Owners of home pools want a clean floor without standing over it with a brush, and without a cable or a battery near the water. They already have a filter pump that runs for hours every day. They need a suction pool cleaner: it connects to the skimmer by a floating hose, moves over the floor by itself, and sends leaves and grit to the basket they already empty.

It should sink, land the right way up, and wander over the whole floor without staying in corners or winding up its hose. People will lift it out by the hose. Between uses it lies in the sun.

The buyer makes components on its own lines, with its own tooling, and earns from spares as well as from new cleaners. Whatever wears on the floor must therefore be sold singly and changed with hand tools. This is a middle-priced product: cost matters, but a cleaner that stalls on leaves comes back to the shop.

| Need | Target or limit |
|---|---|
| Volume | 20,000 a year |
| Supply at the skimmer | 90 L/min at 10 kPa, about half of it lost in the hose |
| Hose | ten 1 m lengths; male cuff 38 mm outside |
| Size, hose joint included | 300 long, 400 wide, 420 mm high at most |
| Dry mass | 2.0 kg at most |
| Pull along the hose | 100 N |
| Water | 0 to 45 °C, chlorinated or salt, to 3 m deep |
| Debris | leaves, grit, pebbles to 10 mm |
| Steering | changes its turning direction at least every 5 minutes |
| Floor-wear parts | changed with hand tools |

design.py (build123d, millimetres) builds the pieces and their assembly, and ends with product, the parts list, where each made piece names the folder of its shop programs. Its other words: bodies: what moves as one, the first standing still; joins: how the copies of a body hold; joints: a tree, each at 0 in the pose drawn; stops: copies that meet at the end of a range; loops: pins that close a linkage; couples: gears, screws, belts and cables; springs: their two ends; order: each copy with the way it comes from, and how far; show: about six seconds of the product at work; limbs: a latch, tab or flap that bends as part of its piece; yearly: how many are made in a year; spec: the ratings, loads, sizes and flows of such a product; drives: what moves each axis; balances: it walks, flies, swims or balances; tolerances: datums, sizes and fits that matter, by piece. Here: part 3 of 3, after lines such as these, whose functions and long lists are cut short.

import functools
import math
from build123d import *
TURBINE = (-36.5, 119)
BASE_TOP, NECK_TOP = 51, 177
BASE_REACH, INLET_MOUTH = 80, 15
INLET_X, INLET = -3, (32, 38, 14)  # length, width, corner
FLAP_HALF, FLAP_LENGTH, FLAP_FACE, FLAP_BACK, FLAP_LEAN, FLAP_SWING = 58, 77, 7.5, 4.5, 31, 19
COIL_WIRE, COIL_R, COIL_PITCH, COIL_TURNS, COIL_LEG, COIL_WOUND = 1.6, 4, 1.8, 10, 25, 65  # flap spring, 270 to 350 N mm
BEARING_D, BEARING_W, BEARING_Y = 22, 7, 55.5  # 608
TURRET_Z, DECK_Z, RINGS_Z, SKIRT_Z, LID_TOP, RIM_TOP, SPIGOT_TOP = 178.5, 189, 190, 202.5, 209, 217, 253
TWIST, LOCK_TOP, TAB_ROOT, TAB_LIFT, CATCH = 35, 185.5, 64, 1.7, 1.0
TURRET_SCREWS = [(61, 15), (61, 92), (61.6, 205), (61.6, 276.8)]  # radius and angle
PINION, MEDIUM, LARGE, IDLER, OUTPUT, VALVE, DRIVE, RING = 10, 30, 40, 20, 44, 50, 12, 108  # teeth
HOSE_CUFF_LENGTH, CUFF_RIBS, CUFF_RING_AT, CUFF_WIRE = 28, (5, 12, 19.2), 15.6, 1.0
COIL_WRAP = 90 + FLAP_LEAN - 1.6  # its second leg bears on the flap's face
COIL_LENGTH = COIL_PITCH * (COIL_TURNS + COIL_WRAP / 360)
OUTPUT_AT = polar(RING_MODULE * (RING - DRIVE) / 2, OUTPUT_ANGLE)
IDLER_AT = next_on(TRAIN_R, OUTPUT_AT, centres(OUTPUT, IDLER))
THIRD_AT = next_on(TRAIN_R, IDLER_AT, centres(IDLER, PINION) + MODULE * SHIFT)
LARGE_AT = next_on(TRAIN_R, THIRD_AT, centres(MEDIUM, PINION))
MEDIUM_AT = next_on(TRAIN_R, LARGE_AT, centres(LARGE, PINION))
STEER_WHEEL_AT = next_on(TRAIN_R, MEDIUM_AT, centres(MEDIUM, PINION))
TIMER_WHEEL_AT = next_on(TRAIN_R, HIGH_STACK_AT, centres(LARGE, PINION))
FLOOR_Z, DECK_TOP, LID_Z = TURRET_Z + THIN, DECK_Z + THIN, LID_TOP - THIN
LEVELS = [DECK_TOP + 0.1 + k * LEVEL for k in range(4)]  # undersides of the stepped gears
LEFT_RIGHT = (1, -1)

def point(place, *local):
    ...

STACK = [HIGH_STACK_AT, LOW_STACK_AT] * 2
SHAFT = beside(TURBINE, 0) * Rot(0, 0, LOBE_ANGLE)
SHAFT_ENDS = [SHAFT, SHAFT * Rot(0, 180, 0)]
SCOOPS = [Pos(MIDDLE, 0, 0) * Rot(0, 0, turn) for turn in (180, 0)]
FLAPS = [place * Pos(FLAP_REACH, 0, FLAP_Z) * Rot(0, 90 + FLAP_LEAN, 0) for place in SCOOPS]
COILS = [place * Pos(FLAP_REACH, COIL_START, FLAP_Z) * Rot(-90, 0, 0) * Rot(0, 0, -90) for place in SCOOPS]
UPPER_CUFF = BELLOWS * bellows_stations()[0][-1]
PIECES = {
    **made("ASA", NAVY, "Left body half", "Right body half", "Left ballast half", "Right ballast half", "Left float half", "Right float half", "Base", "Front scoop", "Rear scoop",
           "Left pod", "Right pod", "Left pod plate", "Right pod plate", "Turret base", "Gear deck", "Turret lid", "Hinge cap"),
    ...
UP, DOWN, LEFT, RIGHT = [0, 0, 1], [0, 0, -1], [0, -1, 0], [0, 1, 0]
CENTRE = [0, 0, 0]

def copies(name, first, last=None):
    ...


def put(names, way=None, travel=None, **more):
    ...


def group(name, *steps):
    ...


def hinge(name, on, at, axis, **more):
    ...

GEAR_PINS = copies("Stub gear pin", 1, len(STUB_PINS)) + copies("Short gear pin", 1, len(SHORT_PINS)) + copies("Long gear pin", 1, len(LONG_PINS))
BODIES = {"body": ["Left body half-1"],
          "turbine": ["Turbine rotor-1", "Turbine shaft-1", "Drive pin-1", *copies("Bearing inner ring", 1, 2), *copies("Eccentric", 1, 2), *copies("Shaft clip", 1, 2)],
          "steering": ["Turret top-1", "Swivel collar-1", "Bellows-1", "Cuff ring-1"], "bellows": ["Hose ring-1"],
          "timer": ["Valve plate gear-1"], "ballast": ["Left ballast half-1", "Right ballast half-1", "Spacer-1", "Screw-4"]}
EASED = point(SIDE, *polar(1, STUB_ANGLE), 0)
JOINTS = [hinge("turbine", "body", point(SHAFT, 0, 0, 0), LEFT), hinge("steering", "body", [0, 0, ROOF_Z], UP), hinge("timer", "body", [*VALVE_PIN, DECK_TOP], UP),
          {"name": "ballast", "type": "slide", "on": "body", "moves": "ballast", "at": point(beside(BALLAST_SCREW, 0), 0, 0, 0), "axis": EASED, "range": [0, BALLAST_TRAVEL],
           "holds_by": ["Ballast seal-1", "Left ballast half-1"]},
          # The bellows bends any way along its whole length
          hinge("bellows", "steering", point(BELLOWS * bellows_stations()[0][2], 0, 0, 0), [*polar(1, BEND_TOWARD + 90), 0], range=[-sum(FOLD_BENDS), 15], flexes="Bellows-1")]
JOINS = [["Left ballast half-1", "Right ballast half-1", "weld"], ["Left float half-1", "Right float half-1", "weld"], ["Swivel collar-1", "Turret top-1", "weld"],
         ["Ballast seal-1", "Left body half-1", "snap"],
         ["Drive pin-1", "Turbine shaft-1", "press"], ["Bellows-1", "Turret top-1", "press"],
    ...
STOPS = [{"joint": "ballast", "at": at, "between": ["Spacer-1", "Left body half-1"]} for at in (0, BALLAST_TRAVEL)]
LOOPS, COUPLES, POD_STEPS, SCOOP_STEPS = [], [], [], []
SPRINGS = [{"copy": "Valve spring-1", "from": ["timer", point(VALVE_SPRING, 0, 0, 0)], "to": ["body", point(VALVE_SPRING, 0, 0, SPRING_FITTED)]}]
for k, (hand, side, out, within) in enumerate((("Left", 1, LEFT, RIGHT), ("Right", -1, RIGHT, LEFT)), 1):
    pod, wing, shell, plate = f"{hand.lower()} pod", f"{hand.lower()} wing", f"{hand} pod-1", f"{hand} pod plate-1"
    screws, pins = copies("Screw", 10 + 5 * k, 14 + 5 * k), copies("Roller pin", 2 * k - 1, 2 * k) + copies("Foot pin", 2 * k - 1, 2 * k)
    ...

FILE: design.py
# Scoops: each flap is sprung outward against a lip.
# In walking, the skirts run 2 to 4.5 mm off the floor, and the flaps trail lower. 1.4 l/s through the 1,800 mm2 that stay open draw 0.77 kPa on 150 x 118 mm, a hold-down of 13.5 N.
for k, end in enumerate(("Front", "Rear"), 1):
    flap, hood, place, coil = f"{end.lower()} flap", f"{end} scoop-1", SCOOPS[k - 1], COILS[k - 1]
    across, turn = list((place * Pos(0, 1, 0)).position - place.position), 360 * COIL_TURNS + COIL_WRAP
    BODIES[flap] = [f"Flap-{k}"]
    JOINTS.append(hinge(flap, "body", point(FLAPS[k - 1], 0, 0, 0), across, range=[0, FLAP_SWING]))
    STOPS += [{"joint": flap, "at": 0, "between": [f"Flap-{k}", hood]}, {"joint": flap, "at": FLAP_SWING, "between": [f"Flap-{k}", "Base-1"]}]
    SPRINGS.append({"copy": f"Flap spring-{k}", "from": ["body", point(coil, COIL_R, -COIL_LEG, 0)], "to": [flap, point(coil * Rot(0, 0, turn), COIL_R, COIL_LEG, COIL_LENGTH)]})
    JOINS += [[f"Hinge clip-{k}", f"Flap pin-{k}", "snap"], [f"Hinge cap-{k}", hood, "glue"], [f"Edge strip-{k}", hood, "snap"]]
    SCOOP_STEPS += [put(hood, UP, 15)] if end == "Front" else [group("rear scoop", put(hood), put("Trim weight-1", DOWN, 30)), put("@rear scoop", UP, 15)]
    SCOOP_STEPS += [put(copies("Screw", 5 + 2 * k, 6 + 2 * k), DOWN, 45), put(f"Edge strip-{k}", UP, 15), put(f"Hinge cap-{k}", across, 10),
                    group(flap, put(f"Flap-{k}"), put(f"Flap spring-{k}", list((FLAPS[k - 1] * Pos(0, 0, -1)).position - FLAPS[k - 1].position), 20)),
                    put(f"@{flap}", [2 * k - 3, 0, -0.6], 60), put(f"Flap pin-{k}", [-v for v in across], 130), put(f"Hinge clip-{k}", [2 * k - 3, 0, 0], 25)]

# Gear trains as (body, copies, centre, driving teeth, teeth that they meet), each from its output back to its water wheel
STEERING = [("output gear", ["Output gear-1"], OUTPUT_AT, DRIVE, -RING), ("idler", ["Idler gear-1"], IDLER_AT, IDLER, OUTPUT),
            ("third gear", ["Medium gear-2"], THIRD_AT, PINION, IDLER), ("large gear", ["Large gear-1"], LARGE_AT, PINION, MEDIUM),
            ("medium gear", ["Medium gear-1"], MEDIUM_AT, PINION, LARGE), ("steering wheel", ["Wheel pinion-1", "Water wheel-1"], STEER_WHEEL_AT, PINION, MEDIUM)]
TIMER = [*((f"timer gear {4 - k}", [f"Large gear-{5 - k}"], STACK[3 - k], PINION, LARGE if k else VALVE) for k in range(4)),
         ("timer wheel", ["Wheel pinion-2", "Water wheel-2"], TIMER_WHEEL_AT, PINION, LARGE)]
for last, mate, gears in (("steering", "Turret top-1", STEERING), ("timer", "Valve plate gear-1", TIMER)):
    for name, parts, at, teeth, other in gears:
        BODIES[name] = parts
        JOINTS.append(hinge(name, "body", [*at, LEVELS[2]], UP))
        COUPLES.append({"follows": name, "drive": last, "ratio": -other / teeth, "between": [parts[0], mate]})
        last, mate = name, parts[-1]

ORDER = [
    put("Left body half-1"),
    group("turbine", put("Turbine shaft-1"), put("Drive pin-1", list((SHAFT * Pos(0, 1, 0)).position - SHAFT.position), 20), put("Turbine rotor-1", RIGHT, 150),
          put(["Bearing inner ring-1", "Bearing outer ring-1"], LEFT, 40), put(["Bearing inner ring-2", "Bearing outer ring-2"], RIGHT, 40)),
    put("@turbine", RIGHT, 100), put("Right body half-1", RIGHT, 100), put(copies("Screw", 1, 3), RIGHT, 25),
    put("Eccentric-1", LEFT, 30), put("Eccentric-2", RIGHT, 30),
    *(put(f"Shaft clip-{k}", list((end * Pos(-1, 0, 0)).position - end.position), 15) for k, end in enumerate(SHAFT_ENDS, 1)),
    put("Ballast seal-1", EASED, 25),
    group("ballast", put("Left ballast half-1"), put("Right ballast half-1", RIGHT, 10)), put("@ballast", EASED, 70),
    put("Spacer-1", RIGHT, 25), put("Screw-4", RIGHT, 30),
    group("float", put("Left float half-1"), put("Right float half-1", RIGHT, 10)), put("@float", [1, 0, 0.3], 80), put(copies("Screw", 5, 6), RIGHT, 30),
    group("base", put("Base-1"), put(["Axle bush-1", "Axle bush-4"], LEFT, 12), put(["Axle bush-2", "Axle bush-3"], RIGHT, 12), put("Inlet nozzle-1", UP, 15), *SCOOP_STEPS),
    put("@base", DOWN, 60), put(copies("Screw", 11, 14), DOWN, 45),
    *POD_STEPS,
    group("turret lid", put("Turret lid-1"), put("Turret top-1", UP, 30), put("Swivel collar-1", DOWN, 25)),
    group("turret", put("Turret base-1"), put(copies("Water wheel", 1, 2), UP, 20), put("Gear deck-1", UP, 30),
          put(GEAR_PINS, UP, 25), put("Turret ring-1", UP, 25), put("Turret ring-2", UP, 20),
          *(put(gear, UP, 25) for gear in ["Valve plate gear-1", "Valve spring-1", *copies("Large gear", 2, 5)[::-1], "Output gear-1", "Idler gear-1", "Medium gear-2", "Large gear-1", "Medium gear-1"]),
          put(copies("Wheel pinion", 1, 2), UP, 15), put("@turret lid", UP, 35), put(copies("Screw", 25, 24 + len(TURRET_SCREWS)), DOWN, 30)),
    put("Mesh strainer-1", UP, 30), put("Flow washer-1", UP, 10), put("@turret", UP, 20, turn={"at": CENTRE, "axis": UP, "angle": TWIST}),
    put("Bellows-1", UP, 35), put(["Cuff ring-1", "Hose ring-1"], in_place="opened"),
]

OUTLET = point(UPPER_CUFF, 0, 0, HOSE_CUFF_LENGTH - 4)
LIMBS = [{"name": f"turret tab {k}", "of": "Turret base-1", "box": [[min(8.3 * way, 17.6 * way), min(40 * way, TAB_ROOT * way), NECK_TOP - CATCH - 0.2], [max(8.3 * way, 17.6 * way), max(40 * way, TAB_ROOT * way), FLOOR_Z + 0.5]],
          "at": [13 * way, TAB_ROOT * way, TURRET_Z + 1], "axis": [-way, 0, 0], "range": [0, 4]} for k, way in ((1, 1), (2, -1))]

def stride(k):
    """The kth quarter turn of the turbine: the pods press diagonal feet down in turn, and the timer reverses the steering halfway."""
    beat, ripple = (0, 1, 0, -1)[k % 4], math.sin(k * math.pi / 12) ** 2
    feet = {f"{foot} foot": 12 * (beat == way) for foot, way in (("left front", 1), ("right rear", 1), ("left rear", -1), ("right front", -1))}
    return {"move": {"turbine": 90 * k, "steering": 20 * min(k, 9, 24 - k), "timer": 7.5 * k, **feet, "front flap": 16 * ripple * (k < 12), "rear flap": 16 * ripple * (k > 12),
                     "left wing": 18 * ripple * (k < 12), "right wing": 18 * ripple * (k > 12), "bellows": -12 * ripple}, "seconds": 0.25, "steady": True}


# There are no electrics and no cables, and stopping the pump stops the cleaner. It draws 90 l/min at 10 kPa, half of which the hose takes.
# Turbine: 1.4 l/s at 2.6 m/s on a radius of 34. Steering wheel: 65 ml/s at 1.9 m/s on 14.8; timer wheel: 33 ml/s at 0.7 m/s; their gears pass on two thirds.
# Peak is the torque at a standstill, and rated that at half the jet's speed. Skidding all soles under the full hold-down takes 1.25 N m of the steering.
# The timer gives about one turn each way, with a straight run between.
product = {
    "name": "Suction pool cleaner, turbine walker", "yearly": 20000, "balances": True,
    "pieces": PIECES, "bodies": BODIES, "joins": JOINS, "joints": JOINTS, "stops": STOPS, "loops": LOOPS, "couples": COUPLES, "springs": SPRINGS, "order": ORDER,
    "drives": [{"joint": "turbine", "by": ["Left body half-1", "Turbine rotor-1"], "rated": 0.07, "peak": 0.12, "speed": 1800},
               {"joint": "steering", "by": ["Turret base-1", "Water wheel-1"], "rated": 0.78, "peak": 1.56, "speed": 2.6},
               {"joint": "timer", "by": ["Turret base-1", "Water wheel-2"], "rated": 0.14, "peak": 0.27, "speed": 1.1}],
    "tolerances": {f"{hand} body half": {"features": [{"at": [TURBINE[0], TURBINE[1] + BEARING_D / 2, side * (BEARING_Y + BEARING_W / 2)], "size": [-0.12, 0.02]}]}
                   for hand, side in zip(("Left", "Right"), LEFT_RIGHT)},
    "limbs": LIMBS, "show": [stride(k) for k in range(1, 25)],
    "spec": {"grams": 1600,
             "use": "swimming pool, under water, outdoor", "celsius": [0, 45], "rpm": 300,
             "flows": [{"of": "water", "bar": 0.1, "in": [INLET_X, 0, INLET_MOUTH + 4], "out": OUTLET, "bore": 20},
                       {"of": "water", "bar": 0.1, "in": [30, 0, 161], "out": OUTLET, "bore": 3}],
             "work": [{"drive": "turbine", "by": "fluid", "out": "left pod", "travel": 3.6, "newtons": 850, "rated": 70}],
             "loads": [{"on": "Turret top-1", "newtons": 100, "way": UP}, {"joint": "steering", "newton_metres": 1.25}]},
}
